**Product: driverless industrial floor scrubber-dryer**

**Who and why**
- Warehouses, factories and halls that can't staff night cleaning. The robot scrubs, dries, returns to its dock and starts again.

**Targets**
- Cleans at least 2,500 m²/h (path × speed), on a scrubbed path of at least 600 mm with no missed strips.
- Leaves the floor dry, in curves too.
- 80 L of clean water, 70 L of dirty water.
- 3 hours of cleaning per charge.
- Turns on the spot in a 1,200 mm aisle.
- At most 1,050 long, 950 wide and 1,150 mm high.
- At most 300 kg dry, for goods lifts.
- Climbs and descends 1:12 ramps with both tanks full.

**Dock (existing, seen from behind the robot)**
- Charging contacts on the centre line, 400 mm above the floor.
- G1/2 water coupling 130 mm to the right, 400 mm high. Filling takes 10 minutes at most.
- Drain funnel for a 38 mm stub, 130 mm to the left, 362 mm high.

**People and safety**
- Stops for people, obstacles and floor edges; IEC 63327 and ISO 13849-1 apply.
- Cleaning staff change brushes and empty coarse dirt without tools.
- Staff can push it away with a flat battery.

**Environment**
- Indoors, 5 to 40 °C; wet floors, detergent, some oil, knocks from pallets and walls.

**Volume and cost**
- 300 a year.
- Works cost up to €15,000 each; tooling up to €150,000 for the whole machine.

**Shop and suppliers**
- We are a mid-sized maker of cleaning machines with our own machining, sheet-metal, welding and assembly halls. Regular suppliers cover plastics of every kind, castings, forgings, extrusions, rubber, springs, electronics and finishing.

# The design

## What a full machine on a wet ramp asks

I plan for 260 kg dry. With 150 L aboard that is 410 kg. A 1:12 ramp then asks 410 × 9.81 / 12 = 335 N, and rolling at 2% adds 80 N: 415 N, or 21 N m at each of two 200 mm wheels. A 600 mm path needs 1.16 m/s for 2,500 m²/h, so I set 1.2 m/s.

## Turning inside 1,200 mm

A steered front wheel with a fixed rear axle also turns tightly, but about the rear axle. With that axle 760 mm behind the nose, the nose corner sweeps √(235² + 760²) = 796 mm, and the aisle allows 600. Two driven wheels near the middle bring this down to 517 mm. Three castors, one in front and two behind, carry the rest.

## Three discs ahead of the wheels

Two discs side by side leave a line unscrubbed. To overlap by 8 mm on a 668 mm path, with 10 mm between their rims, they would be 338 mm across and staggered by 110: 448 mm deep. Nose and treads are only 360 mm apart. Three 228 mm discs, the middle one 90 mm further back, take 318 mm, and the middle one reaches between the wheels. They overlap by 8 mm on each side.

The 304 deck hangs on parallel links 180 mm long. Its own 19 kg or so and two springs of 113 N press the brushes down with about 410 N. At a friction of 0.4 and a mean radius of 90 mm each disc needs 4.9 N m; its 150 W gearmotor gives 6.5.

One actuator lifts the deck 42 mm for travel. Lifted to 58 mm, it pushes the brushes off their magnetic hubs against six fixed pins. Against weight and springs that asks about (190 + 2 × 199) × 180 / 65 = 1,600 N of a 2,000 N actuator, which leaves some 130 N at the deck to pull the brushes off. Its screw is self-locking, and a slot at its pin lets the deck follow the floor.

## Keeping the treads on the floor

With rigid wheels, the foot of a ramp would leave the treads 355 / 12 × 200 / 555 = 10.7 mm in the air between the castors. So each wheel has a swing arm that drops 17 mm and rises 10. A 485 N spring at 192 mm from the pivot gives 485 × 192 / 122 = 763 N at the wheel, and the drive unit's weight brings the tread to about 860 N.

At a friction of 0.3 both treads hold 516 N, against 415 N for the climb. Stiffer springs would grip better but unload the castors: empty, the treads already take 1,720 of 2,550 N, and the brushes 410 more.

A 400 W servo of 1.27 N m with a 25:1 planetary gearbox gives about 29 N m after losses, at 120 rpm. The gearbox is rated at 40 N m. Its shaft only turns a keyed axle. Two 6005 bearings, centred 278 and 304 mm from the robot's middle, straddle the tread's middle at 300 and carry the wheel. The core is sand-cast iron with a moulded polyurethane tread; casting gives the deep hollow over the bearing housing cheaply.

## A squeegee that squares itself to the curve

In a curve of 1 m radius a fixed bar 400 mm behind the axle stands atan(0.4) = 22° askew, and water runs out at its trailing end. This one swings 25° each way on a 25 mm king pin. An arm and two links above it form a parallelogram, which keeps the bar level through its 49 mm lift. Two small wheels set the height after the blades have bent 4 mm. The blades are NBR, for oily floors; the rear one spans about 830 mm against 668 scrubbed. Acetal rollers fend off walls. The bar sits in slots open to the rear, so it slips out when it snags.

## Water on the centre line

Side-by-side tanks would move 70 kg from one side to the other during each run. Stacked ones keep it in the middle, at the price of a higher load. Both are rotomoulded HDPE. The clean tank has 7 mm walls. The dirty one has 9, because a blocked hose lets the fan draw 17 kPa. That pulls 0.308 × 0.218 m × 17 kPa = 1.1 kN onto a ribbed lid, which rests on the tank's own rim and spares the hood. Whether walls and lid stand that at 40 °C has still to be calculated.

## Frame and covers within the tooling budget

An 8 mm S235 base plate with welded rails, four posts and a 6 mm top ring carries everything. The plates are laser-cut, with tabs that locate the main ones for welding, so they need no dies. The covers carry little more than sensors, lamps and the tank lid. Ten pieces, the bumpers and the dirty tank's sealing lid included, are thermoformed ABS: injection moulds of this size would exceed €150,000 after a few pieces. The bumper sections hang on rubber buffers, 1 mm ahead of switching strips that are 12 mm deep.

## Battery, stops and wiring

Three hours at 1.4 kW is 4.2 kWh. Lead-acid at 35 Wh/kg would weigh 146 kg for a 5.1 kWh pack and take the machine to 361 kg. A 45 kg lithium iron phosphate pack of 25.6 V and 200 Ah stays inside 300. It slides in from the front, under a steel bridge that carries the control box and the vacuum fan.

Braking takes load off the treads, because the arms' pivots lie 80 mm up: 860 / (1 + 0.3 × 80 / 122) = 719 N is left on each, and both hold 431 N. With full tanks that is 431 / 410 = 1.05 m/s², so a stop takes 0.69 m plus 0.12 m of reaction. Range finders 812 mm up, tilted 40° down, see the floor 968 mm ahead of the nose. Down a ramp only (431 − 335) / 410 = 0.23 m/s² is left, so speed there is held to 0.4 m/s, and a stop takes 0.34 m. A protective scanner, bumper strips and drop sensors feed the same safety relay.

Cables leave the box through side slots and pass down through the base, up through the top ring or back beside the tanks, with slack loops at the arms, deck and squeegee. The 38 mm suction hose stretches as the squeegee swings.

## Building and servicing it

The frame is welded and coated first. Then come the underside plumbing, deck, drive units and squeegee lift; then bridge, tanks, top ring, rear panel and battery; then covers, brushes and squeegee. Two shims, chosen for each pair of tanks, set the height of the dirty tank's mouth. Fuses and battery poles are reached by taking off a front panel held by magnets, and then the control box's screwed cover.

## Check against the brief

- **Area rate:** met; 0.668 × 1.2 × 3,600 = 2,890 m²/h.
- **Path:** met straight ahead, 668 mm without gaps. Missed in curves tighter than about 2 m radius: the outer disc runs wider than the middle one, and a strip of up to 10 mm opens between them. The route covers the floor of each such curve again in a straight lane, which costs time. The buyer has yet to say whether a second pass will do.
- **Dry floor:** to be tested. In a spin on the spot the squeegee reaches its stop and drags sideways. So before a spin the controller stops the water, then lifts the brushes, and last the squeegee, once it has dried what they wetted. The bristles reach 389 mm ahead of the axle and the blade lies 455 behind it, so the last 844 mm before a spin stay unscrubbed, and the route takes them in with a lane across.
- **Water:** 80 and 70 L up to the probes by design, without margin, so the first mouldings must be measured. If more than 88% comes back, the dirty tank fills first and ends the run.
- **Run time:** not shown; a new pack has 5.1 kWh for 4.2, one aged to 80% only 4.1. The planned 1.4 kW must be measured and the pack sized to it.
- **Aisle:** met; the worst point is a squeegee roller at full swing, 521 mm out, so 1,042 mm.
- **Size:** met, 936 × 840 × 1,035 mm. As it swings, the squeegee reaches up to 448 mm to one side, so both swings together sweep 896 mm.
- **Mass:** 260 of 300 kg by estimate; the first machine must be weighed.
- **Ramps:** torque met, 21 of 29 N m. Grip is to be tested: the margin is about 100 N, both in the climb before squeegee drag and when braking downhill, and at the ramp's foot each tread falls to about 655 N. On the way down the controller rests the brushes on the floor, stopped, for 410 × 0.3 = 123 N more braking; soapy and oily ramps belong in the test. The treads alone need a friction of about 0.22 to hold the full machine there; short of that, their compound must change.
- **Dock:** met; contacts central and water 130 mm right, both 400 up, drain 130 left and 362 up; filling at 12 L/min takes 6.7 minutes.
- **No tools:** met for the squeegee, which comes off by two star knobs, and for coarse dirt: the tank lid's latch has a wing knob, as a slotted one would need a coin, and the basket below lifts out. To be tested for the brushes: the skirts have thumb screws, but the lift has only some 130 N to strip all three discs. If that fails, the pins must strip them in turn.
- **Pushing with a flat battery:** a squeeze grip at the rear opens both brakes by cable, and they close when it is let go. A handle pulled by hand would work against the push, and one locked open would let the full machine run down a ramp with up to 335 N. The brushes may be down, as the lifts have no power then: with full tanks that asks 80 + 410 × 0.4 = 244 N before squeegee and gears. A hand lift for the deck isn't in the model yet and has to be designed before the push is tested.
- **Safety standards:** open. Scanner and bumper strips guard the front only, and the sonars beside and behind don't feed the safety relay. A guard there and each stop's performance level must be worked out, then tested.
- **Environment:** to be tested; most wet parts are stainless, plastic, coated or anodised. The lifts' shoulder screws are of 12.9 steel with a zinc-flake coat: blackened ones may rust, and stainless A2-70 yields at 450 MPa against about 1,080. The test must show how long that coat lasts in the bushes, and how the socket screws near the floor fare, which are only blackened.
- **Cost and tooling:** not costed; quotes for 300 a year must be set against €15,000 and €150,000. Formed covers, rotomoulded tanks and laser-cut plate serve them.

Other weak spots: the castors run light when the tanks are empty, a hard snag takes the squeegee arm's 10 mm pin just past yield at its surface, and the force at which the squeegee breaks away depends on how tight the knobs are, an estimated 800 to 1,600 N. Each castor's load needs a sum, the pin a stronger steel than 303, and the knobs a built-in torque limiter, as staff tighten them by hand.

I hold back the release of the model that follows until these points are settled and the tests named above are passed.

design.py (build123d, millimetres) builds the pieces and their assembly, and ends with product, the parts list, where each made piece names the folder of its shop programs. Its other words: bodies: what moves as one, the first standing still; joins: how the copies of a body hold; joints: a tree, each at 0 in the pose drawn; stops: copies that meet at the end of a range; loops: pins that close a linkage; couples: gears, screws, belts and cables; rolls: how it runs on the floor; springs: their two ends; cables: drawn only; order: each copy with the way it comes from, and how far; show: about six seconds of the product at work; along: threaded on before the wire is fixed; yearly: how many are made in a year; spec: the ratings, loads, sizes and flows of such a product; drives: what moves each axis; tools: tool points with their payload. Part 1 of 6:

FILE: design.py
"""Driverless industrial floor scrubber-dryer: differential drive, three disc brushes, trailing squeegee, 80 L and 70 L tanks.

The origin lies on the floor under the middle of the drive axle, and the nose points to -y.
"""

import functools
import math

from build123d import *


SIDES = (1, -1)  # the robot's left, then its right
UP, DOWN, AHEAD, ASTERN, LEFT, RIGHT = (0, 0, 1), (0, 0, -1), (0, -1, 0), (0, 1, 0), (1, 0, 0), (-1, 0, 0)
PITCH = {3: 0.5, 4: 0.7, 5: 0.8, 6: 1, 8: 1.25, 10: 1, 12: 1, 16: 1, 22: 1.5, 70: 4}
CLEAR = {3: 3.4, 4: 4.5, 5: 5.5, 6: 6.6, 8: 9}  # clearance holes, ISO 273
LEAD = 0.5  # lead-in chamfers
BEARING_PLAY, DOWEL_PRESS = 0.02, 0.03  # bearing bores are so much over size, dowel holes so much under
CLINCH = {3: (4.2, 6.3, 1.5), 4: (5.4, 7.9, 2), 6: (8.7, 11, 4)}  # self-clinching nuts, where a sheet is thinner than its screw: hole, body, height
AXLE_HOLE = 8.2  # close on the M8 screws that carry the rollers

# ---------------------------------------------------------------- body
HALF = 380  # half the width over the side walls
NOSE_HALF = 235  # half the width of the flat nose and tail
FRONT, SIDE_FRONT, SIDE_REAR = -460, -315, 190
REAR = 390
SKIRT_Z, HEM_Z = 48, 191  # lower edges of the bumper, and of the side and rear covers
LOWER_KNEE, WAIST_LOW, WAIST_HIGH, UPPER_KNEE = 208, 243, 290, 318
WAIST_DEPTH, SIDE_WAIST_DEPTH = 15, 6
BROW_Z, ROOF_Z, HEIGHT = 870, 985, 1035
WALL, BLEND, SEAM = 4, 7, 1  # formed covers: wall, edge radius, gap to the neighbour
TRIM = 12  # the forming tools run on this far past a trimmed edge

ROOF_HALF, ROOF_FRONT, HOOD_BLEND = 275, -312, 10
ROOF_REAR, ROOF_REAR_RUN = 360, 85
SCOOP_LOW, SCOOP_HIGH, SCOOP_DEPTH, SCOOP_REAR = 900, 966, 9, 168  # sunk band in each shoulder of the hood
SCOOP_NOSE = ((272, -395, SCOOP_LOW), (284, -352, SCOOP_HIGH), (284, -365, SCOOP_LOW))  # its front end
BONNET = ((165, -436), (215, -400), (215, -335))  # shallow field in the hood's front slope, in plan
BONNET_DEPTH = 2
DIMPLE_X, DIMPLE_UP, DIMPLE = 125, 50, (70, 16)  # two dimples at its foot
GRIP_W, GRIP_L, GRIP_DEPTH = 140, 44, 7  # hollow in the ridge above it

PANEL_DEPTH = 15  # the dark panel's face lies so far inside the surround
PANEL_LOW, PANEL_HIGH = 401, 794
PANEL_TIP, PANEL_TIP_LOW, PANEL_TIP_HIGH = 346, 540, 654
BEVEL_LOW, BEVEL_HIGH, BEVEL_TIP, BEVEL_TIP_LOW, BEVEL_TIP_HIGH = 376, 813, 370, 534, 655
PANEL_GAP = 8  # between the panel's edge and the bevel's face, as seen from the front
PANEL_LAND, BOND = 18, 0.15  # the panel lies on a land so wide; a film of adhesive
CATCH_X, CATCH_Z, CATCH_EAR, CATCH_HOLE, CATCH_MAGNET, STRIKE = 190, (432, 763), 32, 12.6, 4, (22, 1.5)  # four magnets in holes of the land hold the panel
PULL, PULL_AT = (18, 90), (-300, 605)  # finger slot, by which it comes off
CHIN_HALF, CHIN_Z, CHIN_CUT = 150, 338, 18  # the lower bevel rises higher in the middle of the nose
NOTCH_X, NOTCH_W, NOTCH_Z, NOTCH_DEPTH = 147, 88, 822, 5  # two notches under the brow
NOTCH_WINDOW, NOTCH_WINDOW_Z, RANGER_TILT = (56, 10), 812, 40  # a range finder looks out of each, so many degrees down
BEZEL_HALF, BEZEL_LOW, BEZEL_HIGH, BEZEL_CUT, BEZEL_DEPTH = 60, 627, 774, 14, 3
WINDOW_W, WINDOW_H, WINDOW_Z = 90, 46, 675
LIGHT_W, LIGHT_H, LIGHT_Z = 58, 16, (727, 758)
LENS_T, LENS_LAP = 3, 4
CHEVRON = ((4, 866), (198, 866), (198, 857), (50, 838), (199, 668), (199, 657), (4, 820))  # along the facet from the nose, and height
LAMP_ROWS = ((76, 856, 2), (72, 785, -43))  # middle of each row of diodes on the facet, and its slant
LAMP_SLOT, LAMP_BOARD = (108, 7), (124, 12)
EYE_W, EYE_H, EYE_DEEP = 126, 27, 24  # depth camera in the brow
SIDE_FIELD = (-112, 122, 435, 706)  # sunk field in each side wall: y from, y to, z from, z to
SIDE_FIELD_DEPTH = 5
BUMPER_SEAM, BUMPER_EDGE, LEDGE_X = 98, 6, 230
BUMPER_STROKE, BUMPER_GAP = 13, 6  # from the bumper to its stays; at its ends, which slide inside the skirts
LEDGE_DRAFT = 3
SONAR_W, SONAR_H, SONAR_Z = 20, 42, 113
SONAR_NOSE_X, SONAR_FACET, SONAR_SIDE_Y = 187, 50, -220
SKIRT_REAR_LOW, SKIRT_REAR_HIGH = 15, 112
THUMB_AT, THUMB_HEAD = (60, 160), (24, 5)  # one thumb screw in each skirt, above the way of the raised squeegee's roller
FILLER_AT, CAP_D, CAP_Z, CAP_H = (-170, -172), 82, 990, 12  # the clean tank's cap on the roof
SCANNER_Y, SCANNER_D, PLINTH_D, PLINTH_H = -170, 50, 132, 10  # navigation scanner on the roof
SLOT_SCANNER = (-170, -400)  # protective scanner in the slot
REAR_WINDOWS, REAR_WINDOW_W = ((335, 515), (545, 845)), 400  # dock and console
LID_HALF, LID_FRONT, LID_REAR, LID_CUT, LID_T, LID_LAND = 190, -10, 325, 50, 5, 14
WELL_X, WELL_Y, WELL_DEPTH, WELL_RUN = (52, 122), (290, 348), 24, 8  # finger wells under the lid's rear edge
HINGE_X, HINGE_Y, HINGE_W, HINGE_R, HINGE_LEAF, LID_OPEN = 100, -14, 40, 5, 4, 100
HINGE_Z = ROOF_Z + HINGE_R + 0.1  # with room for the paint
HINGE_HOLES, HINGE_HOLE_X = (-18, 25), 12  # from the pin
STRAP_W, STRAP_T = 14, 2  # spreads the hinges' load under the hood
LATCH_Y, LATCH_D, LATCH_CAM, LATCH_NOTCH, LATCH_PLAY = 298, 16, (14, 26, 2.5), (64, 16), 0.3  # holds the lid on its gasket

# ---------------------------------------------------------------- frame
PLATE = 8
BASE_Z = 230
BASE_TOP = BASE_Z + PLATE
BASE_PLAN = ((225, -430), (366, -289), (366, 186), (229, 373))
RAIL_X, RAIL_FRONT, RAIL_REAR, RAIL_LOW, RAIL_TAPER = 150, -400, 330, 180, 170
RAIL_SLOT = (-150, 44, 15)  # a notch where cables cross the rail: y, length, depth
RING_Z, RING_T = 850, 6
RING_TOP = RING_Z + RING_T
RING_PLAN = ((222, -452), (372, -302), (372, 187), (231, 382))
POST, POST_WALL, POST_X, POST_Y = 25, 3, 346, (-270, 165)
POST_VENT = (5, 25)  # diameter, height
HOOD_POST_X, HOOD_POST_Y, HOOD_POST_AF, HOOD_POST_TAP = 258, (-270, 130), 13, 14
BASE_SLOT = (318, -230, 30, 60)  # cable way through the base: x, y, width, length
RING_WAY, RING_WAY_D = (300, -215), 30
RELEASE_WAY, RELEASE_WAY_D = (162, 316), 10  # the brakes' Bowden cables come up through the base here
CASTORS = ((0, -385), (190, 170), (-190, 170))
CASTOR_D, CASTOR_W, CASTOR_H, CASTOR_TRAIL, CASTOR_HOLES, CASTOR_PLATE = 75, 30, 100, 30, (61.5, 51.5), (80, 70, 3)
LEG_D, LEG_WALL, FOOT = 48.3, 4, (86, 76)
BRACKET_W, BRACKET_T, BRACKET_LEG, BRACKET_FOOT, BRACKET_HOLE, BRACKET_SLOT = 30, 2, 38, 54, 42, 3  # the slot takes up the covers' scatter
BUFFER_D, BUFFER_H = 20, 25
STAY_X, STAY_Y, STAY_W, STAY_IN, STAY_Z = (80, 214), -148, 26, 15, (60, 150, 185)  # stays behind the bumper and the skirts take a kick
CORNER_STAY_U, CORNER_STAY_Z = 135, (135, 205, 218)  # short ones on the facets, above the raised deck
EDGE, EDGE_Z, CORNER_EDGE_Z = (BUMPER_STROKE - SEAM, 60), 80, 142  # switching strips on the bumper's stays: depth and length, and where they start
SKIRT_T, SKIRT_FLANGE, SKIRT_RELIEF, SKIRT_SLIDE, SKIRT_LUG_X = 2, 45, 15, 12, 354
SKIRT_POST = HALF - SKIRT_T - SKIRT_LUG_X - PLATE / 2
PEG_X, PEG_Y, PEG_D, PEG_NECK, PEG_PLAY = 348, (-225, -10), 16, 10, 0.6  # a skirt hangs on two pegs, in bayonet slots
LINER_T, LINER_Y, LINER_HALF, LINER_WING, LINER_ROOF, LINER_FOOT = 3, -351.5, 312, 38, 322, 36
LINER_NOSE, LINER_SCREWS = (228, -445), ((55, -376), (-55, -376))
LINER_VENTS, VENT_W, VENT_PITCH = (-40, -414, 42, 14), 6, 11  # cooling air comes in through the liner's roof: x, y, length, count

# ---------------------------------------------------------------- traction
WHEEL_D, WHEEL_W, TRACK, TREAD_T, SIPES = 200, 60, 600, 8, 24
AXLE_Z = WHEEL_D / 2
WHEEL_X = (TRACK - WHEEL_W) / 2
RIM_T, WEB_T, HUB_D, HUB_L = 8, 6, 50, 20
ARM_X, ARM_T = 254, 10  # inner face of the swing arm, and its thickness
ARM_DROOP, ARM_RISE = 8, 5  # degrees: the wheel drops 17 and rises 10; the foot of a 1:12 ramp asks for a drop of 10.7
ARM_PIVOT, ARM_TAIL = (-122, 80), (128, 170)  # the pivot is low, so that braking takes little load off the tread
LUG_X = ARM_X + ARM_T + 2 + PLATE / 2
PIVOT_D, PIVOT_TUBE_D, PIVOT_BUSH_D = 16, 28, 18
PIVOT_TUBE_X = RAIL_X + PLATE / 2 + 1.5
PIVOT_TUBE_L = ARM_X + ARM_T + 0.5 - PIVOT_TUBE_X
STOP_SLEEVE_D = 18
LEDGE_Z, LEDGE, DRIVE_SPRING_AT = 135, (58, 56), (225, 70)
SEAT_D, SEAT_T, SEAT_SPIGOT, SEAT_H = 54, 3, 40, 13
# 485 N: 860 N on each tread, still 655 N at the foot of a 1:12 ramp, and the castors stay down with empty tanks
DRIVE_SPRING = {"wire": 5, "outer": 52, "active_coils": 8, "free_length": 144}
DRIVE_SPRING_L = BASE_Z - LEDGE_Z - PLATE - 2 * SEAT_T
SERVO, PILOT_D, SERVO_PCD, SERVO_SHAFT = 60, 50, 70, 14  # 60 mm servo flange, on the motor and on both ends of the gearbox
GEARBOX_L, GEAR_RATIO, SERVO_L, BRAKE_L, ENCODER_L = 94, 25, 92, 34, 22
RELEASE_R = 50  # from the motor's axis to the cable on its brake's release lever
BEARING_BORE, BEARING_D, BEARING_W, SPACER_D, SPACER_L = 25, 47, 12, 30, 14  # 6005
HOUSING_SPIGOT, HOUSING_FLANGE, HOUSING_FLANGE_D, HOUSING_D, HOUSING_L, HOUSING_LIP = 5, 8, 86, 58, 62, 42
BEARING_X = ARM_X + ARM_T + HOUSING_FLANGE
CIRCLIP_X, CIRCLIP_D, CIRCLIP_T, SEAL_W = BEARING_X + 2 * BEARING_W + SPACER_L, 49.5, 1.75, 7  # DIN 472
AXLE_X, AXLE_END = 261, WHEEL_X + WHEEL_W + HUB_L - 1
AXLE_BORE_L, AXLE_KEYWAY_L, AXLE_TAP_L = 30, 24, 20
WHEEL_KEY, WHEEL_KEY_X, KEY_SEAT = (8, 7, 20), 337, 4  # DIN 6885 A
AXLE_KEYWAY, WHEEL_KEYWAY, HUB_KEYWAY = (5, 9.3), (8, 15.8), (5, 9.8)  # DIN 6885: width, and reach from the axis

# ---------------------------------------------------------------- brush deck
BRUSH_D, BRUSHES = 228, ((220, -275), (0, -185), (-220, -275))
BRISTLE_H, BRUSH_BACK_D, BRUSH_BACK_T, BRUSH_BORE = 30, 210, 14, 50
BRUSH_TOP = BRISTLE_H + BRUSH_BACK_T
BRUSH_HUB_D, BRUSH_HUB_T, BRUSH_HUB_NOSE, BRUSH_HUB_BOSS, DRIVE_PIN_R, WATER_R = 90, 12, 24, 6, 35, 62
HUB_TIP_D, HUB_PILOT, DRIVE_HOLE_D = 30, 10, 10  # the cone finds a brush that lies 10 aside, and has centred it before the pins land
BRUSH_SHAFT, BRUSH_SHAFT_END, MAGNET_SEAT = 15, 42, (12.1, 4)
HUB_WASHER = (24, 3)
DECK_Z, DECK_T, DECK_R, MIDDLE_R = 64, 6, 122, 102  # over the middle brush the plate stays clear of the crank shaft
DECK_TOP = DECK_Z + DECK_T
GEARHEAD, GEARHEAD_H, GEARHEAD_HOLES, GEARHEAD_PILOT, BRUSH_MOTOR_D, BRUSH_MOTOR_H = 90, 45, 73.5, 40, 80, 55
GUARD_R, GUARD_T, GUARD_HALF, GUARD_AIM, GUARD_SCREW_Z, GUARD_SCREWS = 116, 3, 95, -40, 54, (-84, -42, 0, 42, 84)
CHEEK_X, CHEEK_T, CHEEK_FOOT = 139, 10, 70
LINK_L, LINK_RISE, LINK_GAP, CRANK_AT = 180, 25, 48, (-70, 135)
LINK_SLANT = math.degrees(math.asin(LINK_RISE / LINK_L))
DECK_PIVOT = (CRANK_AT[0] - math.sqrt(LINK_L**2 - LINK_RISE**2), CRANK_AT[1] - LINK_RISE)
CRANK_D, CRANK_HALF, LINK_X, LEVER_L = 22, RAIL_X - PLATE / 2 - 2, CHEEK_X - (CHEEK_T + PLATE) / 2 - 1.5, 65
LEVER_TIP = (CRANK_AT[0] - LEVER_L * LINK_RISE / LINK_L, CRANK_AT[1] + LEVER_L * math.cos(math.radians(LINK_SLANT)))
ROD_END_B, ROD_END_H, ROD_END_IN, LINK_AF = 12, 42, 14, 13
LINK_TAP, CRANK_TAP, LINK_SPACER = 20, 18, (14, 8.2)
ROD_X = CHEEK_X - CHEEK_T / 2 - ROD_END_B / 2
DECK_SPRING_AT = (112, -338)
DECK_SPRING = {"wire": 3.2, "outer": 48, "active_coils": 8, "free_length": 230}  # 113 N each: with the deck's weight, 43 kg on the brushes
DECK_SPRING_L = BASE_Z - DECK_TOP - 2 * SEAT_T
MANIFOLD, MANIFOLD_AT = (24, 56, 20), (75, -272)
ACTUATOR_IN, ACTUATOR_OUT, ACTUATOR_STROKE = 165, 186, 30  # pin to pin: drawn in, and as the tool meets the floor
ACTUATOR_EYE, ACTUATOR_OFF, ACTUATOR_GEARS, ACTUATOR_TUBE = 20, 38, (30, 66), (28, 150)
CLEVIS_D, CLEVIS_W, FORK_GAP = 10, 38, 22
FLOAT = 12  # at work the ram stands 5 further out, in a slot so long, so that the deck can sink 14 and rise 19, and the squeegee 10 and 14
DECK_ACTUATOR_X = -75
DECK_CARRY, DECK_STROKE = 15, ACTUATOR_OUT - ACTUATOR_IN  # the deck travels 42 up, 9 under the stripper pins; lifted to 58, it strips its brushes off on them
CARRY_SWITCH, CARRY_SWITCH_AT = (12, 22), (-249, 212)  # in the right rail: the top of the deck's cheek comes before it at the travelling height, and ends the lift
STRIPPER_D, STRIPPER_R, STRIPPER_WAY = 12, 85, 20
STRIPPER_KINDS = ((134, 10), (135.5, 8))  # from shoulder to tip, and the spigot. The longer pin of each pair leads, and peels the brush off its magnets
DECK_ANCHOR = (LEVER_TIP[0] + ACTUATOR_OUT, LEVER_TIP[1])

# ---------------------------------------------------------------- squeegee
WIDTH = 840
ROLLER_D, ROLLER_Y = 60, 245  # at full swing the rollers pass outside the skirts
ROLLER_X = (WIDTH - ROLLER_D) / 2
KING_Y, KING_D, KING_COLLAR, KING_SPIGOT, KING_BUSH_D, SWING = 95, 25, 34, 20, 28, 25
KING_PLAY = 0.15  # the plastic bushes stay free on the pin in frost
YOKE_Z, YOKE_H, YOKE_FRONT, YOKE_REAR, YOKE_TONGUE, YOKE_BUSH_SEAT = 62, 153, -20, 53, 25, 16
YOKE_PIN_Y, YOKE_PIN_Z, YOKE_REBATE, YOKE_SLOT, YOKE_CUT_Y, YOKE_CUT_R = 37, (18, 114), 40, 62, 20, 7.5
LIFT_PIVOT, LIFT_ANCHOR = ((KING_Y + YOKE_PIN_Y, YOKE_Z + z) for z in YOKE_PIN_Z)
SWIVEL_D, SWIVEL_W, SWIVEL_BALL, SWIVEL_BALL_W = 19, 6, 16, 9  # ISO 12240-1 GE 10: with 0.5 a side between tongue and cheeks, the bar rolls 2 degrees each way
# The arm and two links above it are a parallelogram. The links keep the bar level at any height, set its pitch, and carry a knock on its end to the yoke
TRAIL_L, TRAIL_FALL, TRAIL_GAP, TRAIL_T = 180, 15, 48, 6  # length, fall to the rear, from the arm up to the links, and the arm's cheeks
CARRIER_PIVOT = (LIFT_PIVOT[0] + math.sqrt(TRAIL_L**2 - TRAIL_FALL**2), LIFT_PIVOT[1] - TRAIL_FALL)
PITCH_YOKE, PITCH_CARRIER = ((y, z + TRAIL_GAP) for y, z in (LIFT_PIVOT, CARRIER_PIVOT))
CARRIER_OUT, CARRIER_FOOT, ARM_SHAFT_D = 66, 28, 22  # outer face of the carrier's cheeks, and their length on its plate
ARM_SHAFT_HALF = CARRIER_OUT - PLATE - 1.5
LINK_BAR_D, LINK_BAR_SEAT, LINK_BAR_NOSE = 22, 20, 19.5  # it is pressed through the yoke up to its shoulder
EAR_Z, EAR_R, SQUEEGEE_STROKE = 100, 12.5, 25  # the bar lifts 49
SQUEEGEE_OUT = ACTUATOR_IN + SQUEEGEE_STROKE
EAR = (LIFT_ANCHOR[0] + math.sqrt(SQUEEGEE_OUT**2 - (LIFT_ANCHOR[1] - EAR_Z) ** 2), EAR_Z)
SUPPORT_D, SUPPORT_Y, ROLLER_W, ROLLER_BORE = 50, 345, 15.5, 12.2
SLEEVE_D, SLEEVE_L, SLEEVE_FLANGE, ROLLER_WASHER = 11.95, 18, (22, 2), (16, 8.4, 1.6)  # each roller runs on a sleeve that its screw clamps
BLADE_FLEX, SUPPORT_SET = 4, 3  # the blades bend back by so much before the support wheels meet the floor; slots set it so much each way
SUPPORT_Z = SUPPORT_D / 2 + BLADE_FLEX
WEB_Z, WEB_Y = 68, (156, 298)  # the arm's web
BAR_Z, BAR_T, BAND_T, BAND_H, STRIP_T, STRIP_H = 52, 4, 4, 26, 1.5, 22
BAR_TOP = BAR_Z + BAR_T
REAR_ARC_Y, REAR_BAND_R, REAR_BLADE_T, REAR_HALF, REAR_SCREWS = -85, 532, 4, 49, (-45, -27, -9, 9, 27, 45)
FRONT_ARC_Y, FRONT_BAND_R, FRONT_BLADE_T, FRONT_HALF, FRONT_SCREWS = -216, 617, 3, 40, (-35, -21, -7, 7, 21, 35)
BLADE_SCREW_Z, INLETS, INLET = 39, (-32, -24, -16, -8, 0, 8, 16, 24, 32), (8, 12)
STUB_D, STUB_WALL, STUB_L, STUB_LEAN, STUB_Y = 38, 1.5, 55, 35, 426  # for 38 mm suction hose
CARRIER_HALF, CARRIER_FRONT, CARRIER_REAR, KNOB_AT = 125, 372, 450, (100, 417)
STOP_PIN_D, STOP_PIN_L, STOP_PIN_ALONG = 18, 34, 42

# ---------------------------------------------------------------- tanks and plumbing
TANK_HALF, TANK_FRONT, TANK_REAR, TANK_CORNER, TANK_EDGE, TANK_WALL = 330, -95, 305, 100, 16, 7
DIRTY_WALL = 9  # it bears the fan's 17 kPa when the hose is blocked
CLEAN_H, DIRTY_H, TURRET_HALF, TURRET_H = 307, 290, 240, 415  # 80 L and 70 L up to the probes
SHIM = 8  # between the tanks. Chosen from 2 to 14 to suit each pair of mouldings, it brings the mouth to its height under the lid within 1
DIRTY_Z = BASE_TOP + CLEAN_H + SHIM
TOWER_X, TOWER_Y, TOWER_Z = (-275, 50), (-232, -113), (484, 843)  # the clean tank reaches up over the battery, to its filler
NECK_D, NECK_BORE, NECK_FLANGE, NECK_WAY = 70, 60, 82, 86
TROUGH_W, TROUGH_L, TROUGH_DEPTH = 122, 68, 26  # the dirty tank drains from a trough below its floor, which keys it in the clean tank
TURRET_IN, TURRET_FOOT = 26, 6  # the turret stands so far inside the front and rear walls; radius at its foot
TANK_Y = (TANK_FRONT + TANK_REAR) / 2
FLUTE_X, FLUTE_R, FLUTE_DEPTH = (-75, 10), 50, 6
RIB, RIB_X, RIB_RUN = (100, 250), (-140, 0, 140), 20  # sunk fields stiffen floor and roof
RIB_DEPTH, VACUUM_RIB_DEPTH = 5, 12  # deeper in the dirty tank's floor
SUMP_AT, SUMP_D, SUMP_H = (265, 235), 70, 8
MOUTH_HALF, MOUTH_FRONT, MOUTH_REAR, MOUTH_R = 140, 46, 236, 20
GASKET_GAP, GASKET_W, GASKET_T, GASKET_FITTED = 14, 12, 6, 4
SEALING_Z = DIRTY_Z + TURRET_H + GASKET_FITTED + WALL  # upper face of the sealing lid, which lies on the tank's rim
PAN, PAN_PITCH, PAN_DEPTH, PAN_DRAFT = (68, 176), 96, 16, 15  # its three sunk fields
BIG_ELBOW, DRAIN_ELBOW, SMALL_ELBOW, OVERFLOW_ELBOW = (44, 38, 52, 70), (44, 38, 34, 55), (16, 10, 25, 30), (27, 23, 26, 40)  # outside, bore, stand-off from the wall, leg
TAILS = {10: (11, 7, 20), 13: (14, 10, 20), 38: (42, 36, 30)}  # hose tails by the hose's size: outside, bore, length
PORT_Z, FAN_X, DOCK_X = 925, 130, 130
DRAIN_Z, FILL_Z = DIRTY_Z - TROUGH_DEPTH + 43, BASE_TOP + CLEAN_H - 29  # as low and as high as the fittings' flanges can sit
OVERFLOW_Y, OVERFLOW_Z, OVERFLOW_HOSE = -150, TOWER_Z[1] - 35, 32  # it passes the fill valve's 12 L/min under 0.5 kPa
LOW_PROBE, FULL_PROBE, HIGH_PROBE = (190, 290), (-190, 786), (60, 878)  # clean tank's back (x, z), tower's side (y, z), turret's front (x, z)
PLUMB_Z, COCK_X, FILTER_X, PUMP_AT, VALVE_AT = 205, -102, 12, (100, 105), (88, -66)  # 34 of free hose at least between two tails
FAN_Y, FAN_D, FAN_H, FAN_FEET_R, FAN_HORN = -178, 145, 150, 55, (70, 53, 125)
SILENCER_AT, SILENCER_D, SILENCER_H, EXHAUST_D = (318, -125), 56, 190, 40
BASKET_T, BASKET_DEPTH, BASKET_Y, BASKET_L, BASKET_WALL = 1, 90, 192, 146, 78  # it reaches back under the inlet
HANGER_Y, HANGER_L, HANGER_REACH, POCKET_DEPTH = 20, (84, 60), 11, 2.5  # its two hangers are unequal, and lie in pockets beside the mouth

# ---------------------------------------------------------------- electrics
BATTERY, BATTERY_Y, BATTERY_PLAY, HEADROOM = (522, 240, 218), -223, 1, 11
RUNNER, RUNNER_AT, RUNNER_RAMP, RUNNER_HOLES, RUNNER_SINK = (40, 250, 6), (200, -231), 30, 190, 0.5  # the battery slides in on two, over their sloping noses
CLAMP, CLAMP_AT, CLAMP_STRIP_T, CLAMP_SCREW_L = (20, 236, 4), (250, -262), 3, 12  # two bars, slid in after it, are screwed down on it: they take up 4 each way
PAD, PAD_R, TANK_PAD_X = (40, 220), 4, 290
TANK_PAD_T, TOWER_PAD_AT = 10, (-112, -172)  # foam, squeezed to 7
BATTERY_Z = BASE_TOP + RUNNER[2]
BRIDGE_T, BRIDGE_X, BRIDGE_FOOT, BRIDGE_LIP = 4, 268, 32, 26
BRIDGE_TOP = BATTERY_Z + BATTERY[2] + HEADROOM + BRIDGE_T
BRIDGE_SCREW_X, BRIDGE_SCREW_Y = 287, (-315, -205)
KEEPER_X, KEEPER_W, KEEPER_SCREW_Y, KEEPER_SET = 252, 20, (-325, -305), 3
BOX_T, BOX_HALF, BOX_BACK, BOX_FRONT, BOX_LIP, BOX_TAB = 2, 240, -264, -396, 24, (170, 28)
BOX_SCREW_X, BOX_SCREW_Y, BOX_WAY = (-140, 0, 140), -247, (-352, 665, 40, 290)
COVER_T, COVER_FLANGE, COVER_SCREW_X, COVER_SCREW_Z = 2, 50, 226, (520, 730)  # the screws are reached through the dark panel's opening
COOLER, COOLER_T, COOLER_HOLES, COOLER_BORE, BOX_COOLER, REAR_COOLER = 92, 25, 82.5, 88, (0, 560), (-130, 600)  # 92 mm fans
EAR_T, EAR_OUT = 3, 6  # mounting ears of the bought modules
MODULES = {  # width, height, depth, and the places on the control box's back as x, z
    "Navigation computer": (160, 100, 55, ((-120, 780),)),
    "Contactor": (56, 60, 60, ((42, 780),)),
    "Converter": (74, 74, 32, ((165, 780),)),
    "Safety relay": (68, 90, 60, ((-2, 665),)),
    "Drive fuse block": (50, 90, 40, ((84, 665),)),
    "Fuse block": (64, 90, 40, ((169, 665),)),
    "Servo drive": (72, 110, 34, ((167, 548), (-167, 548))),
    "Brush drive": (54, 96, 28, ((79, 548), (0, 548), (-79, 548))),
}
SOCKET_DEPTH = 6
TERMINAL_ROW, TERMINALS, TERMINAL_PITCH = ("Safety relay", "Fuse block"), 5, 15  # these have a row of sockets
BOARD, BOARD_T, BOARD_AT, BOARD_HOLES, BOARD_POST = (160, 96), 1.6, (-132, 668), (150, 86), 10
BOARD_PLUGS = {"Supply": (-44, 38), "CAN": (-22, 38), "Inputs": (6, 38), "Left sonars": (32, 38), "Right sonars": (46, 38), "Rear sonars": (60, 38), "Stop": (-70, -3),
               "Deck lift": (-59, -38), "Squeegee lift": (-33, -38), "Water": (-9, -38), "Dock": (14, -38), "Lamps": (39, -38), "Air": (61, -38), "Carry switch": (66, 22)}
REAR_PANEL_Y, REAR_PANEL_T, REAR_PANEL_HALF, REAR_TAB = 373, 4, 215, (115, 50, 36)
REAR_FACE = REAR_PANEL_Y + REAR_PANEL_T
DOCK_Z, DRAIN_VALVE_Z, STEERING_Z, DISPLAY_UP, DISPLAY_PLUG = 400, 362, 760, 64, 50  # the display is on the hood's rear slope, so far above the brow
SWITCH_X, SWITCH_Z = 172, (805, 750, 695)  # stop button and key; drive switch and reset; sounder
SQUEEZE_Z = 630  # the brake release sits lower, with room for a hand beside the steering wheel
REAR_SONAR, CHARGE_RELAY, CHARGE_RELAY_AT, OVERRIDE = (70, 478), (56, 50, 40), (-130, 305), (24, 30, 16)
CHARGE_SOCKET, CHARGE_SOCKET_AT = (40, 40, 26), (-152, 478)  # for a charger away from the dock
LENGTH = 936
STEERING_D, STEERING_RIM, COLUMN_D, COLUMN_L, COLUMN_FLANGE, COLUMN_PCD = 260, 24, 36, 55, (70, 6), 54
CROSS_PIN_D, CROSS_PIN_L, CROSS_PIN_AT = 5, 40, 72
DISPLAY, CHARGER, ANGLE_SENSOR, FILL_VALVE, DRAIN_VALVE = (150, 80, 12), (110, 60, 18), (74, 32, 14), (44, 60, 56), (70, 90, 64)
COCK, FILTER, PUMP, WATER_VALVE = (32, 40, 40), (48, 40, 40), (60, 120, 50), (34, 44, 40)
COCK_SPOUT_Y = 12  # the spout lies beside the screw in the cock's ear
DROP_SENSOR, DROP_AT, REAR_DROP_AT, SIDE_DROP_AT = (30, 20, 16), (172, -416), (175, 345), (352, -70)  # the last look down outside the treads
ISOLATOR, ISOLATOR_AT, ISOLATOR_KNOB = (60, 60, 40), (120, -398), 48  # its knob hangs into the scanner slot, behind the surround's lower edge
RADIO, RADIO_AT, NETWORK, NETWORK_AT = (60, 44, 22), (-150, -310), (100, 70, 28), (130, -310)
INCLINOMETER, INCLINOMETER_AT = (40, 40, 20), (215, -140)
MAST_T, MAST_HALF, MAST_TOP, MAST_W, MAST_SCREW_X = 3, 44, 938, 60, 62
SCANNER_HOLES, SCANNER_BASE, SLOT_SCANNER_H, SCANNER_WAY, PLUG_WAY = 44, (60, 60, 36), 70, 58, 24
WASHER_D, WASHER_T = 34, 4  # on the wheels and under the yoke

# Tabs locate the frame's plates in slots of the base for welding; its tubes stand in the jig. Length, and places along the plate
TAB_H, TAB_PLAY = PLATE - 1, 0.2
TABS = {"Rail": (40, (-280, 20, 280)), "Arm lug": (30, (ARM_PIVOT[0] - 12,)), "Arm stop": (30, (ARM_TAIL[0] - 8,)), "Actuator lug": (16, (DECK_ANCHOR[0] - 7,)),
        "Skirt lug": (20, THUMB_AT[:1]), **{name: (14, (STAY_IN + STAY_W / 2,)) for name in ("Cover stay", "Corner stay")}}


# ================================================================ ways of building
ON_FLOOR = (Align.CENTER, Align.CENTER, Align.MIN)
HANGING = (Align.CENTER, Align.CENTER, Align.MAX)


def at(point, way=UP, x=None):
    """A place whose z points along `way`."""
    return Location(Plane(point, x_dir=x or ((0, 0, 1) if abs(way[0]) > 0.5 else (1, 0, 0)), z_dir=way))


def both(x, *ys):
    """Points on the left and on the right."""
    return [(side * x, y) for side in SIDES for y in ys]


def grid(w, h, about=(0, 0)):
    return [(about[0] + i * w / 2, about[1] + j * h / 2) for i in SIDES for j in SIDES]


def ring_of(radius, count, start=0, about=(0, 0)):
    turns = [math.radians(start + 360 * k / count) for k in range(count)]
    return [(about[0] + radius * math.cos(t), about[1] + radius * math.sin(t)) for t in turns]


def holes(d, points, plane=Plane.XY):
    """Through holes in the part that is being built. A tapped hole has its thread's major diameter."""
    with Locations(*(plane.location * Pos(*p) for p in points)):
        Cylinder(d / 2, 2 * HEIGHT, mode=Mode.SUBTRACT)


def turned(*outline):
    """A half section of (diameter, z) corners, revolved about z."""
    with BuildPart() as body:
        with BuildSketch(Plane.XZ):
            Polygon(*((d / 2, z) for d, z in outline), align=None)
        revolve(axis=Axis.Z)
    return body.part


def sleeve(outside, bore, length, lead=0):
    if not lead:
        return turned((bore, 0), (outside, 0), (outside, length), (bore, length))
    return turned((bore + 2 * lead, 0), (outside, 0), (outside, length), (bore + 2 * lead, length), (bore, length - lead), (bore, lead))


def folded(points, t):
    """The section of a sheet along a middle line, bent with an inside radius of one thickness."""
    line = [Vector(p) for p in points]
    ways = [(b - a).normalized() for a, b in zip(line, line[1:])]
    normals = [Vector(-w.Y, w.X) for w in ways]
    mitres = [normals[0], *((a + b) / (1 + a.dot(b)) for a, b in zip(normals, normals[1:])), normals[-1]]
    left, right = ([p + m * (side * t / 2) for p, m in zip(line, mitres)] for side in SIDES)
    with BuildSketch() as section:
        Polygon(*right, *reversed(left), align=None)
        for k, (a, b) in enumerate(zip(ways, ways[1:]), 1):
            inner, outer = (left[k], right[k]) if a.cross(b).Z > 0 else (right[k], left[k])
            fillet(section.vertices().sort_by_distance(outer)[0], 2 * t)
            fillet(section.vertices().sort_by_distance(inner)[0], t)
    return section.sketch


def rounded(points, radius):
    with BuildSketch() as outline:
        Polygon(*points, align=None)
        fillet(outline.vertices(), radius)
    return outline.sketch


def tapered(a, ra, b, rb):
    """Two round ends, and the straight flanks that touch both."""
    a, b = Vector(a), Vector(b)
    along = (b - a).normalized()
    lean = (ra - rb) / (b - a).length
    flanks = [along * lean + Vector(-along.Y, along.X) * (side * math.sqrt(1 - lean**2)) for side in SIDES]
    with BuildSketch() as outline:
        with BuildLine():
            Line(a + flanks[1] * ra, b + flanks[1] * rb)
            ThreePointArc(b + flanks[1] * rb, b + along * rb, b + flanks[0] * rb)
            Line(b + flanks[0] * rb, a + flanks[0] * ra)
            ThreePointArc(a + flanks[0] * ra, a - along * ra, a + flanks[1] * ra)
        make_face()
    return outline.sketch


def radial(radius, angle, z):
    """A place on a band about z, so many degrees from +y, facing outward."""
    way = (math.sin(math.radians(angle)), math.cos(math.radians(angle)), 0)
    return at((radius * way[0], radius * way[1], z), way, UP)


def band(radius, t, low, high, half, d, screws, screw_z):
    """A rolled strip about z that reaches `half` degrees each way from +y, with a row of radial holes."""
    with BuildPart() as strip:
        with BuildSketch(Plane.YZ.rotated((0, 0, -half))):
            Polygon(*rectangle(radius, radius + t, low, high), align=None)
        revolve(axis=Axis.Z, revolution_arc=2 * half)
        with Locations(*(radial(radius, angle, screw_z) for angle in screws)):
            Cylinder(d / 2, 4 * t + 2, mode=Mode.SUBTRACT)
    return strip.part


# ================================================================ the skin
def facing(a, b, c, toward):
    """The plane through three points, with its normal on the side of `toward`."""
    normal = (Vector(b) - Vector(a)).cross(Vector(c) - Vector(a))
    return Plane(a, z_dir=normal if normal.dot(Vector(toward)) > 0 else -normal)


def paired(*planes):
    """Each plane and its mirror image across the middle of the robot."""
    return [Plane((s * p.origin.X, p.origin.Y, p.origin.Z), z_dir=(s * p.z_dir.X, p.z_dir.Y, p.z_dir.Z)) for p in planes for s in SIDES]


def leaned(wall, z, run, rise):
    """A bevel that leaves an upright wall at height z, and falls back by `run` over `rise` (negative: downward)."""
    return Plane((wall.origin.X, wall.origin.Y, z), z_dir=wall.z_dir * abs(rise) + Vector(0, 0, math.copysign(run, rise)))


def faceted(planes, inset=0, blend=0):
    """The solid behind all the planes, each moved in by `inset`, with its edges rounded."""
    with BuildPart() as solid:
        with Locations((0, 0, 500)):
            Box(1600, 1600, 1600)
        for plane in planes:
            split(bisect_by=plane.offset(-inset - blend), keep=Keep.BOTTOM)
        if blend:
            offset(amount=blend, kind=Kind.ARC)
    return solid.part


def room(x, y, z):
    """A box from three ranges."""
    return Solid.make_box(x[1] - x[0], y[1] - y[0], z[1] - z[0], Plane((x[0], y[0], z[0])))


NOSE = Plane((0, FRONT, 0), x_dir=(1, 0, 0), z_dir=(0, -1, 0))
TAIL = Plane((0, REAR, 0), x_dir=(-1, 0, 0), z_dir=(0, 1, 0))
FLANK = Plane((HALF, 0, 0), x_dir=(0, 1, 0), z_dir=(1, 0, 0))
FACET = Plane((NOSE_HALF, FRONT, 0), x_dir=(1, 1, 0), z_dir=(1, -1, 0))
REAR_FACET = Plane((HALF, SIDE_REAR, 0), x_dir=(NOSE_HALF - HALF, REAR - SIDE_REAR, 0), z_dir=(REAR - SIDE_REAR, HALF - NOSE_HALF, 0))
WALLS = [NOSE, *paired(FACET, FLANK, REAR_FACET), TAIL]
WAISTS = list(zip(WALLS, [WAIST_DEPTH] * 3 + [SIDE_WAIST_DEPTH] * 5))
SPAN = [Plane((0, 0, WAIST_HIGH), z_dir=DOWN), Plane((0, 0, BROW_Z), z_dir=UP)]
FAR = (-600, 600)


def on_facet(x, z, depth=0):
    """The point of the front facet, or of a face `depth` behind it, that is seen at x, z from the front."""
    return (x, FRONT + x - NOSE_HALF + depth * math.sqrt(2), z)


def sunk_corner(z, depth):
    """Where the nose and the facet meet, `depth` behind both."""
    return (NOSE_HALF - depth * math.tan(math.pi / 8), FRONT + depth, z)


def panel_bevels():
    """The bevels round the dark panel, for the nose and for each facet. They face out of the recess."""
    low, high = (NOSE_HALF, FRONT, BEVEL_LOW), (NOSE_HALF, FRONT, BEVEL_HIGH)
    tip_low, tip_high = on_facet(BEVEL_TIP, BEVEL_TIP_LOW), on_facet(BEVEL_TIP, BEVEL_TIP_HIGH)
    sunk_low, sunk_high = sunk_corner(PANEL_LOW, PANEL_DEPTH), sunk_corner(PANEL_HIGH, PANEL_DEPTH)
    nose = [facing(low, (0, FRONT, BEVEL_LOW), sunk_low, ASTERN), facing(high, (0, FRONT, BEVEL_HIGH), sunk_high, ASTERN), NOSE.offset(-2 * PANEL_DEPTH).reverse()]
    tip = facing(tip_low, tip_high, on_facet(PANEL_TIP, PANEL_TIP_LOW, PANEL_DEPTH), ASTERN)
    facets = paired(facing(low, tip_low, sunk_low, ASTERN), facing(high, tip_high, sunk_high, ASTERN), tip)
    return nose, facets[::2], facets[1::2]


def dish(face, outline, depth, run):
    """The planes of a shallow recess in a face: a floor, and a bevel `run` wide inside each side of the anticlockwise outline."""
    planes = [Plane(face.origin - face.z_dir * depth, z_dir=-face.z_dir)]
    for a, b in zip(outline, outline[1:] + outline[:1]):
        start, end = face.from_local_coords((*a, 0)), face.from_local_coords((*b, 0))
        planes.append(Plane(start, z_dir=(end - start).normalized().cross(face.z_dir) * depth - face.z_dir * run))
    return planes


def mirrored(half):
    """A whole outline from its half at +x."""
    return [*half, *((-x, y) for x, y in reversed(half))]


def rectangle(x0, x1, y0, y1):
    return [(x0, y0), (x1, y0), (x1, y1), (x0, y1)]


@functools.cache
def body_skin(inset):
    """The octagonal body with its waist, `inset` under the painted face."""
    rise, fall = WAIST_LOW - LOWER_KNEE, WAIST_HIGH - UPPER_KNEE
    with BuildPart() as body:
        add(faceted([*WALLS, *(leaned(w, UPPER_KNEE, depth, fall) for w, depth in WAISTS), Plane((0, 0, WAIST_LOW + TRIM), z_dir=DOWN),
                     Plane((0, 0, BROW_Z + 2 * TRIM), z_dir=UP)], inset, BLEND - inset))
        add(faceted([*WALLS, *(leaned(w, LOWER_KNEE, depth, rise) for w, depth in WAISTS), Plane((0, 0, WAIST_HIGH - TRIM), z_dir=UP),
                     Plane((0, 0, HEM_Z - 2 * TRIM), z_dir=DOWN)], inset, BLEND - inset))
        add(faceted([*(w.offset(-depth) for w, depth in WAISTS), Plane((0, 0, UPPER_KNEE + TRIM), z_dir=UP),
                     Plane((0, 0, LOWER_KNEE - TRIM), z_dir=DOWN)], inset, BLEND - inset))
    return body.part


@functools.cache
def surround_skin(inset):
    """Built sharp, one edge radius under the painted face, then grown to round its edges."""
    with BuildPart() as recess:
        for bevels in panel_bevels():
            add(faceted(bevels, -BLEND))
        add(faceted([*WALLS, *SPAN], PANEL_DEPTH + WALL + BOND + BLEND, 3 * BLEND), mode=Mode.SUBTRACT)  # the land clears the panel's corners
    with BuildPart() as skin:
        add(faceted([*WALLS, *(leaned(w, UPPER_KNEE, depth, WAIST_HIGH - UPPER_KNEE) for w, depth in WAISTS), Plane((0, 0, WAIST_LOW), z_dir=DOWN),
                     Plane((0, 0, BROW_Z + 2 * TRIM), z_dir=UP)], BLEND))
        add(recess.part, mode=Mode.SUBTRACT)
        for side in SIDES:
            notch = rectangle(side * NOTCH_X - NOTCH_W / 2, side * NOTCH_X + NOTCH_W / 2, PANEL_HIGH, NOTCH_Z)
            add(faceted(dish(NOSE, notch, NOTCH_DEPTH, NOTCH_DEPTH + 1), -BLEND), mode=Mode.SUBTRACT)
        end = facing((CHIN_HALF, FRONT, UPPER_KNEE), (CHIN_HALF - CHIN_CUT, FRONT, CHIN_Z), (CHIN_HALF - WAIST_DEPTH, FRONT + WAIST_DEPTH, UPPER_KNEE), LEFT)
        add(faceted([leaned(NOSE, CHIN_Z, WAIST_DEPTH + 2, WAIST_HIGH - CHIN_Z).reverse(), *paired(end)], -BLEND), mode=Mode.SUBTRACT)
        offset(amount=BLEND - inset, kind=Kind.ARC)
    return skin.part


def panel_outline(margin):
    """The dark panel as seen from the front, `margin` inside the bevels."""
    x = sunk_corner(0, PANEL_DEPTH)[0]
    half = [(x, PANEL_LOW), (PANEL_TIP, PANEL_TIP_LOW), (PANEL_TIP, PANEL_TIP_HIGH), (x, PANEL_HIGH)]
    with BuildSketch() as outline:
        Polygon(*mirrored(half), align=None)
        offset(amount=-margin, kind=Kind.INTERSECTION)
        fillet(outline.vertices(), 6)
    return outline.sketch


def facet(side):
    """The front facet on that side. Its x runs to the right as one looks at it, from the nose's corner."""
    return Plane((side * NOSE_HALF, FRONT, 0), x_dir=(1, side, 0), z_dir=(side, -1, 0))


def lamp_rows(side):
    return [Location((side * u, z), side * slant) for u, z, slant in LAMP_ROWS]


def lamp_slots():
    """In front of each row of diodes, as seen from the front."""
    length, width = LAMP_SLOT
    with BuildSketch() as slots:
        for side in SIDES:
            for row in lamp_rows(side):
                a, b = (NOSE.to_local_coords((facet(side).location * row * Pos(end * (length - width) / 2, 0, -WALL)).position) for end in SIDES)
                with Locations(((a.X + b.X) / 2, (a.Y + b.Y) / 2)):
                    SlotCenterToCenter(math.hypot(a.X - b.X, a.Y - b.Y), width, rotation=math.degrees(math.atan2(a.Y - b.Y, a.X - b.X)))
    return slots.sketch


CATCHES = both(CATCH_X, *CATCH_Z)


def surround_windows():
    """The range finders' windows in the notches, and the holes for the panel's magnets."""
    with BuildSketch() as windows:
        with Locations(*both(NOTCH_X, NOTCH_WINDOW_Z)):
            SlotOverall(*NOTCH_WINDOW)
        with Locations(*CATCHES):
            Circle(CATCH_HOLE / 2)
    return windows.sketch


def surround_openings():
    with BuildSketch() as openings:
        add(panel_outline(PANEL_LAND))
        for x, z in CATCHES:  # the land has an ear at each magnet
            with Locations((x, z + math.copysign(CATCH_EAR / 2, z - PULL_AT[1]))):
                SlotCenterToCenter(CATCH_EAR, CATCH_EAR, rotation=90, mode=Mode.SUBTRACT)
        fillet(openings.vertices().filter_by(lambda v: abs(abs(v.X) - CATCH_X) < CATCH_EAR / 2 + 1 and not CATCH_Z[0] - 1 < v.Y < CATCH_Z[1] + 1), 6)
        with Locations((0, BROW_Z)):
            SlotOverall(EYE_W + SEAM, EYE_H + SEAM)
    return openings.sketch


def make_front_surround():
    with BuildPart() as cover:
        add(surround_skin(0))
        add(surround_skin(WALL), mode=Mode.SUBTRACT)
        add(room(FAR, (FAR[0], SIDE_FRONT - SEAM), (WAIST_HIGH, BROW_Z - SEAM)), mode=Mode.INTERSECT)
        with BuildSketch(NOSE):
            add([surround_openings(), surround_windows(), lamp_slots()])
        extrude(amount=FRONT, mode=Mode.SUBTRACT)
    return cover.part


@functools.cache
def panel_skin(inset):
    bezel = mirrored([(BEZEL_HALF - BEZEL_CUT, BEZEL_LOW), (BEZEL_HALF, BEZEL_LOW + BEZEL_CUT), (BEZEL_HALF, BEZEL_HIGH)])
    with BuildPart() as skin:
        add(faceted([*WALLS, *SPAN], PANEL_DEPTH + inset, BLEND - inset))
        add(faceted(dish(NOSE.offset(-PANEL_DEPTH), bezel, BEZEL_DEPTH, BEZEL_DEPTH + 1), -inset), mode=Mode.SUBTRACT)
    return skin.part


def panel_openings():
    with BuildSketch() as openings:
        with Locations((0, WINDOW_Z)):
            RectangleRounded(WINDOW_W - 2 * LENS_LAP, WINDOW_H - 2 * LENS_LAP, 4)
        with Locations(*((0, z) for z in LIGHT_Z)):
            RectangleRounded(LIGHT_W + SEAM, LIGHT_H + SEAM, 4)
        with Locations(PULL_AT):
            RectangleRounded(*PULL, 5)
    return openings.sketch


def make_front_panel():
    with BuildPart() as panel:
        add(panel_skin(0))
        add(panel_skin(WALL), mode=Mode.SUBTRACT)
        with BuildSketch(NOSE):
            add(panel_outline(PANEL_GAP))
            add(panel_openings(), mode=Mode.SUBTRACT)
        extrude(amount=FRONT, mode=Mode.INTERSECT)
    return panel.part


@functools.cache
def side_skin(inset):
    with BuildPart() as skin:
        add(body_skin(inset))
        add(faceted(dish(FLANK, rectangle(*SIDE_FIELD), SIDE_FIELD_DEPTH, 3 * SIDE_FIELD_DEPTH), -inset), mode=Mode.SUBTRACT)
    return skin.part


@functools.cache
def make_left_side_wall():
    with BuildPart() as cover:
        add(side_skin(0))
        add(side_skin(WALL), mode=Mode.SUBTRACT)
        add(room((0, FAR[1]), (SIDE_FRONT, SIDE_REAR), (HEM_Z, BROW_Z - SEAM)), mode=Mode.INTERSECT)
    return cover.part


def make_right_side_wall():
    with BuildPart() as cover:
        add(mirror(make_left_side_wall(), about=Plane.YZ, mode=Mode.PRIVATE))
    return cover.part


def rear_openings():
    """Console and dock windows, as seen from behind."""
    with BuildSketch() as openings:
        for z0, z1 in REAR_WINDOWS:
            with Locations((0, (z0 + z1) / 2)):
                RectangleRounded(REAR_WINDOW_W, z1 - z0, 20)
    return openings.sketch


def make_rear_cover():
    with BuildPart() as cover:
        add(body_skin(0))
        add(body_skin(WALL), mode=Mode.SUBTRACT)
        add(room(FAR, (SIDE_REAR + SEAM, FAR[1]), (HEM_Z, BROW_Z - SEAM)), mode=Mode.INTERSECT)
        with BuildSketch(TAIL):
            add(rear_openings())
        extrude(amount=-2 * WAIST_DEPTH, mode=Mode.SUBTRACT)
    return cover.part


ROOF_RISE = ROOF_Z - BROW_Z
ROOF = Plane.XY.offset(ROOF_Z)
BONNET_SLOPE = Plane((0, FRONT, BROW_Z), x_dir=(1, 0, 0), z_dir=(0, -ROOF_RISE, ROOF_FRONT - FRONT))
SHOULDER = leaned(FLANK, BROW_Z, HALF - ROOF_HALF, ROOF_RISE)
REAR_SLOPE = leaned(TAIL, BROW_Z, REAR - ROOF_REAR, ROOF_RISE)
DISPLAY_SEAT = at(REAR_SLOPE.origin, tuple(REAR_SLOPE.z_dir), RIGHT) * Pos(0, DISPLAY_UP)
HOOD_FACET = facing((NOSE_HALF, FRONT, BROW_Z), (HALF, SIDE_FRONT, BROW_Z), (ROOF_HALF, ROOF_FRONT, ROOF_Z), (0, 0, 1))


def lid_plan(margin):
    half, front, rear = LID_HALF + margin, LID_FRONT - margin, LID_REAR + margin
    return mirrored([(half, front), (half, rear - LID_CUT - 0.6 * margin), (half - LID_CUT - 0.6 * margin, rear)])

@functools.cache
def hood_skin(inset):
    slopes = [BONNET_SLOPE, REAR_SLOPE, *paired(SHOULDER, HOOD_FACET, leaned(REAR_FACET, BROW_Z, ROOF_REAR_RUN, ROOF_RISE))]
    stretch = math.hypot(ROOF_RISE, ROOF_FRONT - FRONT) / (ROOF_FRONT - FRONT)
    field = mirrored([(x, (y - FRONT) * stretch) for x, y in BONNET])
    grip = mirrored([(GRIP_W / 2, ROOF_FRONT - GRIP_L), (GRIP_W / 2, ROOF_FRONT + GRIP_L / 2), (GRIP_W / 2 - GRIP_L / 2, ROOF_FRONT + GRIP_L)])
    with BuildPart() as scoop:
        for inboard in (facing(*SCOOP_NOSE, (-1, 0, 0)), Plane(SCOOP_NOSE[1], z_dir=(-1, 0, -0.1))):
            add(faceted([Plane((0, 0, SCOOP_LOW), z_dir=DOWN), Plane((0, 0, ROOF_Z), z_dir=UP), inboard, Plane((HALF, SCOOP_REAR, SCOOP_LOW), z_dir=(0, 1, -2))], -HOOD_BLEND))
        steeper = []
        for slope in (SHOULDER, HOOD_FACET):
            flat = Vector(slope.z_dir.X, slope.z_dir.Y, 0).normalized()
            run = slope.z_dir.Z / slope.z_dir.dot(flat)
            start = slope.origin + Vector(0, 0, SCOOP_HIGH - BROW_Z) - flat * run * (SCOOP_HIGH - BROW_Z)
            steeper.append(Plane(start, z_dir=flat * (SCOOP_HIGH - SCOOP_LOW) + Vector(0, 0, run * (SCOOP_HIGH - SCOOP_LOW) - 2 * SCOOP_DEPTH)))
        add(faceted(steeper, HOOD_BLEND), mode=Mode.SUBTRACT)
    with BuildPart() as skin:
        add(faceted([ROOF, *slopes, Plane((0, 0, BROW_Z - 2 * TRIM), z_dir=DOWN)], HOOD_BLEND))
        add(scoop.part, mode=Mode.SUBTRACT)
        add(mirror(scoop.part, about=Plane.YZ, mode=Mode.PRIVATE), mode=Mode.SUBTRACT)
        add(faceted(dish(BONNET_SLOPE, field, BONNET_DEPTH, 2 * BONNET_DEPTH), -HOOD_BLEND), mode=Mode.SUBTRACT)
        add(faceted(dish(ROOF, grip, GRIP_DEPTH, 2 * GRIP_DEPTH), -HOOD_BLEND), mode=Mode.SUBTRACT)
        add(faceted(dish(ROOF, lid_plan(LID_T + 2 * SEAM), LID_T, LID_T + SEAM), -HOOD_BLEND), mode=Mode.SUBTRACT)
        for side in SIDES:
            x, (w, h) = side * DIMPLE_X, DIMPLE
            dimple = rectangle(x - w / 2, x + w / 2, DIMPLE_UP - h / 2, DIMPLE_UP + h / 2)
            add(faceted(dish(BONNET_SLOPE.offset(-BONNET_DEPTH), dimple, BONNET_DEPTH, 2 * BONNET_DEPTH), -HOOD_BLEND), mode=Mode.SUBTRACT)
            add(faceted(dish(ROOF, rectangle(*sorted(side * edge for edge in WELL_X), *WELL_Y), WELL_DEPTH, WELL_RUN), -HOOD_BLEND), mode=Mode.SUBTRACT)
        with BuildSketch(Plane.XZ.offset(-SCANNER_Y)):  # plinth under the scanner
            r, foot = PLINTH_D / 2 - HOOD_BLEND * math.tan(math.pi / 8), ROOF_Z - HOOD_BLEND
            Polygon((0, foot - 1), (r + 1, foot - 1), (r - PLINTH_H, foot + PLINTH_H), (0, foot + PLINTH_H), align=None)
        revolve(axis=Axis((0, SCANNER_Y, 0), (0, 0, 1)))
        offset(amount=HOOD_BLEND - inset, kind=Kind.ARC)
    return skin.part


def hood_openings():
    with BuildSketch() as openings:
        with Locations((0, SCANNER_Y)):
            Circle(SCANNER_WAY / 2)
        with Locations(FILLER_AT):
            Circle(NECK_WAY / 2)
        with Locations((0, FRONT)):
            RectangleRounded(EYE_W + SEAM, 2 * EYE_DEEP + SEAM, 4)
        add(mouth(GASKET_GAP + GASKET_W + 3))
        with Locations((0, LID_FRONT + LID_LAND)):
            RectangleRounded(2 * HINGE_X + HINGE_W, 2 * LID_LAND, 6, align=(Align.CENTER, Align.MIN))
        with Locations((0, LATCH_Y + LATCH_NOTCH[1])):  # the latch's cam passes here
            RectangleRounded(LATCH_NOTCH[0], LATCH_Y - MOUTH_REAR, 6, align=(Align.CENTER, Align.MAX))
    return openings.sketch


def make_hood():
    with BuildPart() as cover:
        add(hood_skin(0))
        add(hood_skin(WALL), mode=Mode.SUBTRACT)
        add(room(FAR, FAR, (BROW_Z, HEIGHT)), mode=Mode.INTERSECT)
        with BuildSketch(Plane.XY.offset(BROW_Z)):
            add(hood_openings())
        extrude(amount=HEIGHT - BROW_Z, mode=Mode.SUBTRACT)
        holes(CLEAR[6], HOOD_POSTS)
        holes(CLEAR[4], HOOD_HINGE_HOLES)
        with Locations(DISPLAY_SEAT * Pos(DISPLAY_PLUG, 0)):
            Cylinder(PLUG_WAY / 2, 4 * WALL, mode=Mode.SUBTRACT)
    return cover.part


def bumper_planes():
    front = [NOSE, *paired(FACET, FLANK)]
    return [*front, *(leaned(w, LOWER_KNEE, WAIST_DEPTH, WAIST_LOW - LOWER_KNEE) for w in front), Plane((0, 0, SKIRT_Z - 2 * TRIM), z_dir=DOWN), Plane((0, 0, 0), z_dir=(0, 1, 0))]


@functools.cache
def middle_bumper_skin(inset):
    edge = Plane((BUMPER_SEAM - BUMPER_EDGE, FRONT, 0), z_dir=(1, -1.2, 0))
    return faceted([*bumper_planes(), *paired(edge), Plane((0, 0, WAIST_HIGH), z_dir=UP)], inset, BLEND - inset)


def make_middle_bumper():
    with BuildPart() as cover:
        add(middle_bumper_skin(0))
        add(middle_bumper_skin(WALL), mode=Mode.SUBTRACT)
        add(room((SEAM - BUMPER_SEAM, BUMPER_SEAM - SEAM), (FAR[0], SIDE_FRONT), (SKIRT_Z, WAIST_LOW)), mode=Mode.INTERSECT)
    return cover.part


@functools.cache
def corner_bumper_skin(inset):
    edge = Plane((BUMPER_SEAM + BUMPER_EDGE, FRONT, 0), z_dir=(-1, -1.2, 0))
    ledge = Plane((0, FRONT + WAIST_DEPTH + BLEND, WAIST_LOW), z_dir=(0, -math.tan(math.radians(LEDGE_DRAFT)), 1))
    return faceted([*bumper_planes(), edge, ledge], inset, BLEND - inset)


def ledge_cut():
    """The top of a corner section is open between the seam and LEDGE_X."""
    with BuildSketch() as cut:
        with Locations((0, FRONT + WAIST_DEPTH + BLEND)):
            RectangleRounded(2 * LEDGE_X, 2 * (SIDE_FRONT - FRONT), 6, align=(Align.CENTER, Align.MIN))
        with Locations((0, LINER_Y - WALL)):  # and behind the slot liner
            RectangleRounded(2 * LINER_HALF, SIDE_FRONT - FRONT, 6, align=(Align.CENTER, Align.MIN))
    return cut.sketch


def sonar_hole(u):
    with BuildSketch() as hole:
        with Locations((u, SONAR_Z)):
            SlotOverall(SONAR_H + SEAM, SONAR_W + SEAM, rotation=90)
    return hole.sketch


@functools.cache
def make_left_bumper():
    with BuildPart() as cover:
        add(corner_bumper_skin(0))
        add(corner_bumper_skin(WALL), mode=Mode.SUBTRACT)
        add(room((BUMPER_SEAM + SEAM, FAR[1]), (FAR[0], SIDE_FRONT - BUMPER_GAP), (SKIRT_Z, WAIST_HIGH)), mode=Mode.INTERSECT)
        with BuildSketch(Plane.XY.offset(LOWER_KNEE)):
            add(ledge_cut())
        extrude(amount=WAIST_HIGH - LOWER_KNEE, mode=Mode.SUBTRACT)
        for face, u in ((NOSE, SONAR_NOSE_X), (FACET, SONAR_FACET)):
            with BuildSketch(face):
                add(sonar_hole(u))
            extrude(amount=-2 * WALL, mode=Mode.SUBTRACT)
    return cover.part


def make_right_bumper():
    with BuildPart() as cover:
        add(mirror(make_left_bumper(), about=Plane.YZ, mode=Mode.PRIVATE))
    return cover.part


def make_lens():
    with BuildPart() as lens:
        with BuildSketch():
            add(rounded(CHEVRON[::-1], 2))
        extrude(amount=LENS_T)
    return lens.part


def make_window_pane():
    with BuildPart() as pane:
        with BuildSketch():
            RectangleRounded(WINDOW_W, WINDOW_H, 4)
        extrude(amount=LENS_T)
    return pane.part


def make_tank_lid():
    with BuildPart() as lid:
        with BuildSketch():
            add(rounded(lid_plan(0), 6))
        extrude(amount=LID_T)
        holes(CLEAR[4], LID_HINGE_HOLES)
        holes(LATCH_D + 0.3, [(0, LATCH_Y)])
    return lid.part


def make_hinge_strap():
    with BuildPart() as strap:
        with BuildSketch():
            with Locations((0, HINGE_Y + HINGE_HOLES[0])):
                RectangleRounded(2 * HINGE_X + HINGE_W, STRAP_W, 3)
        extrude(amount=STRAP_T)
        holes(CLEAR[4], HOOD_HINGE_HOLES)
    return strap.part
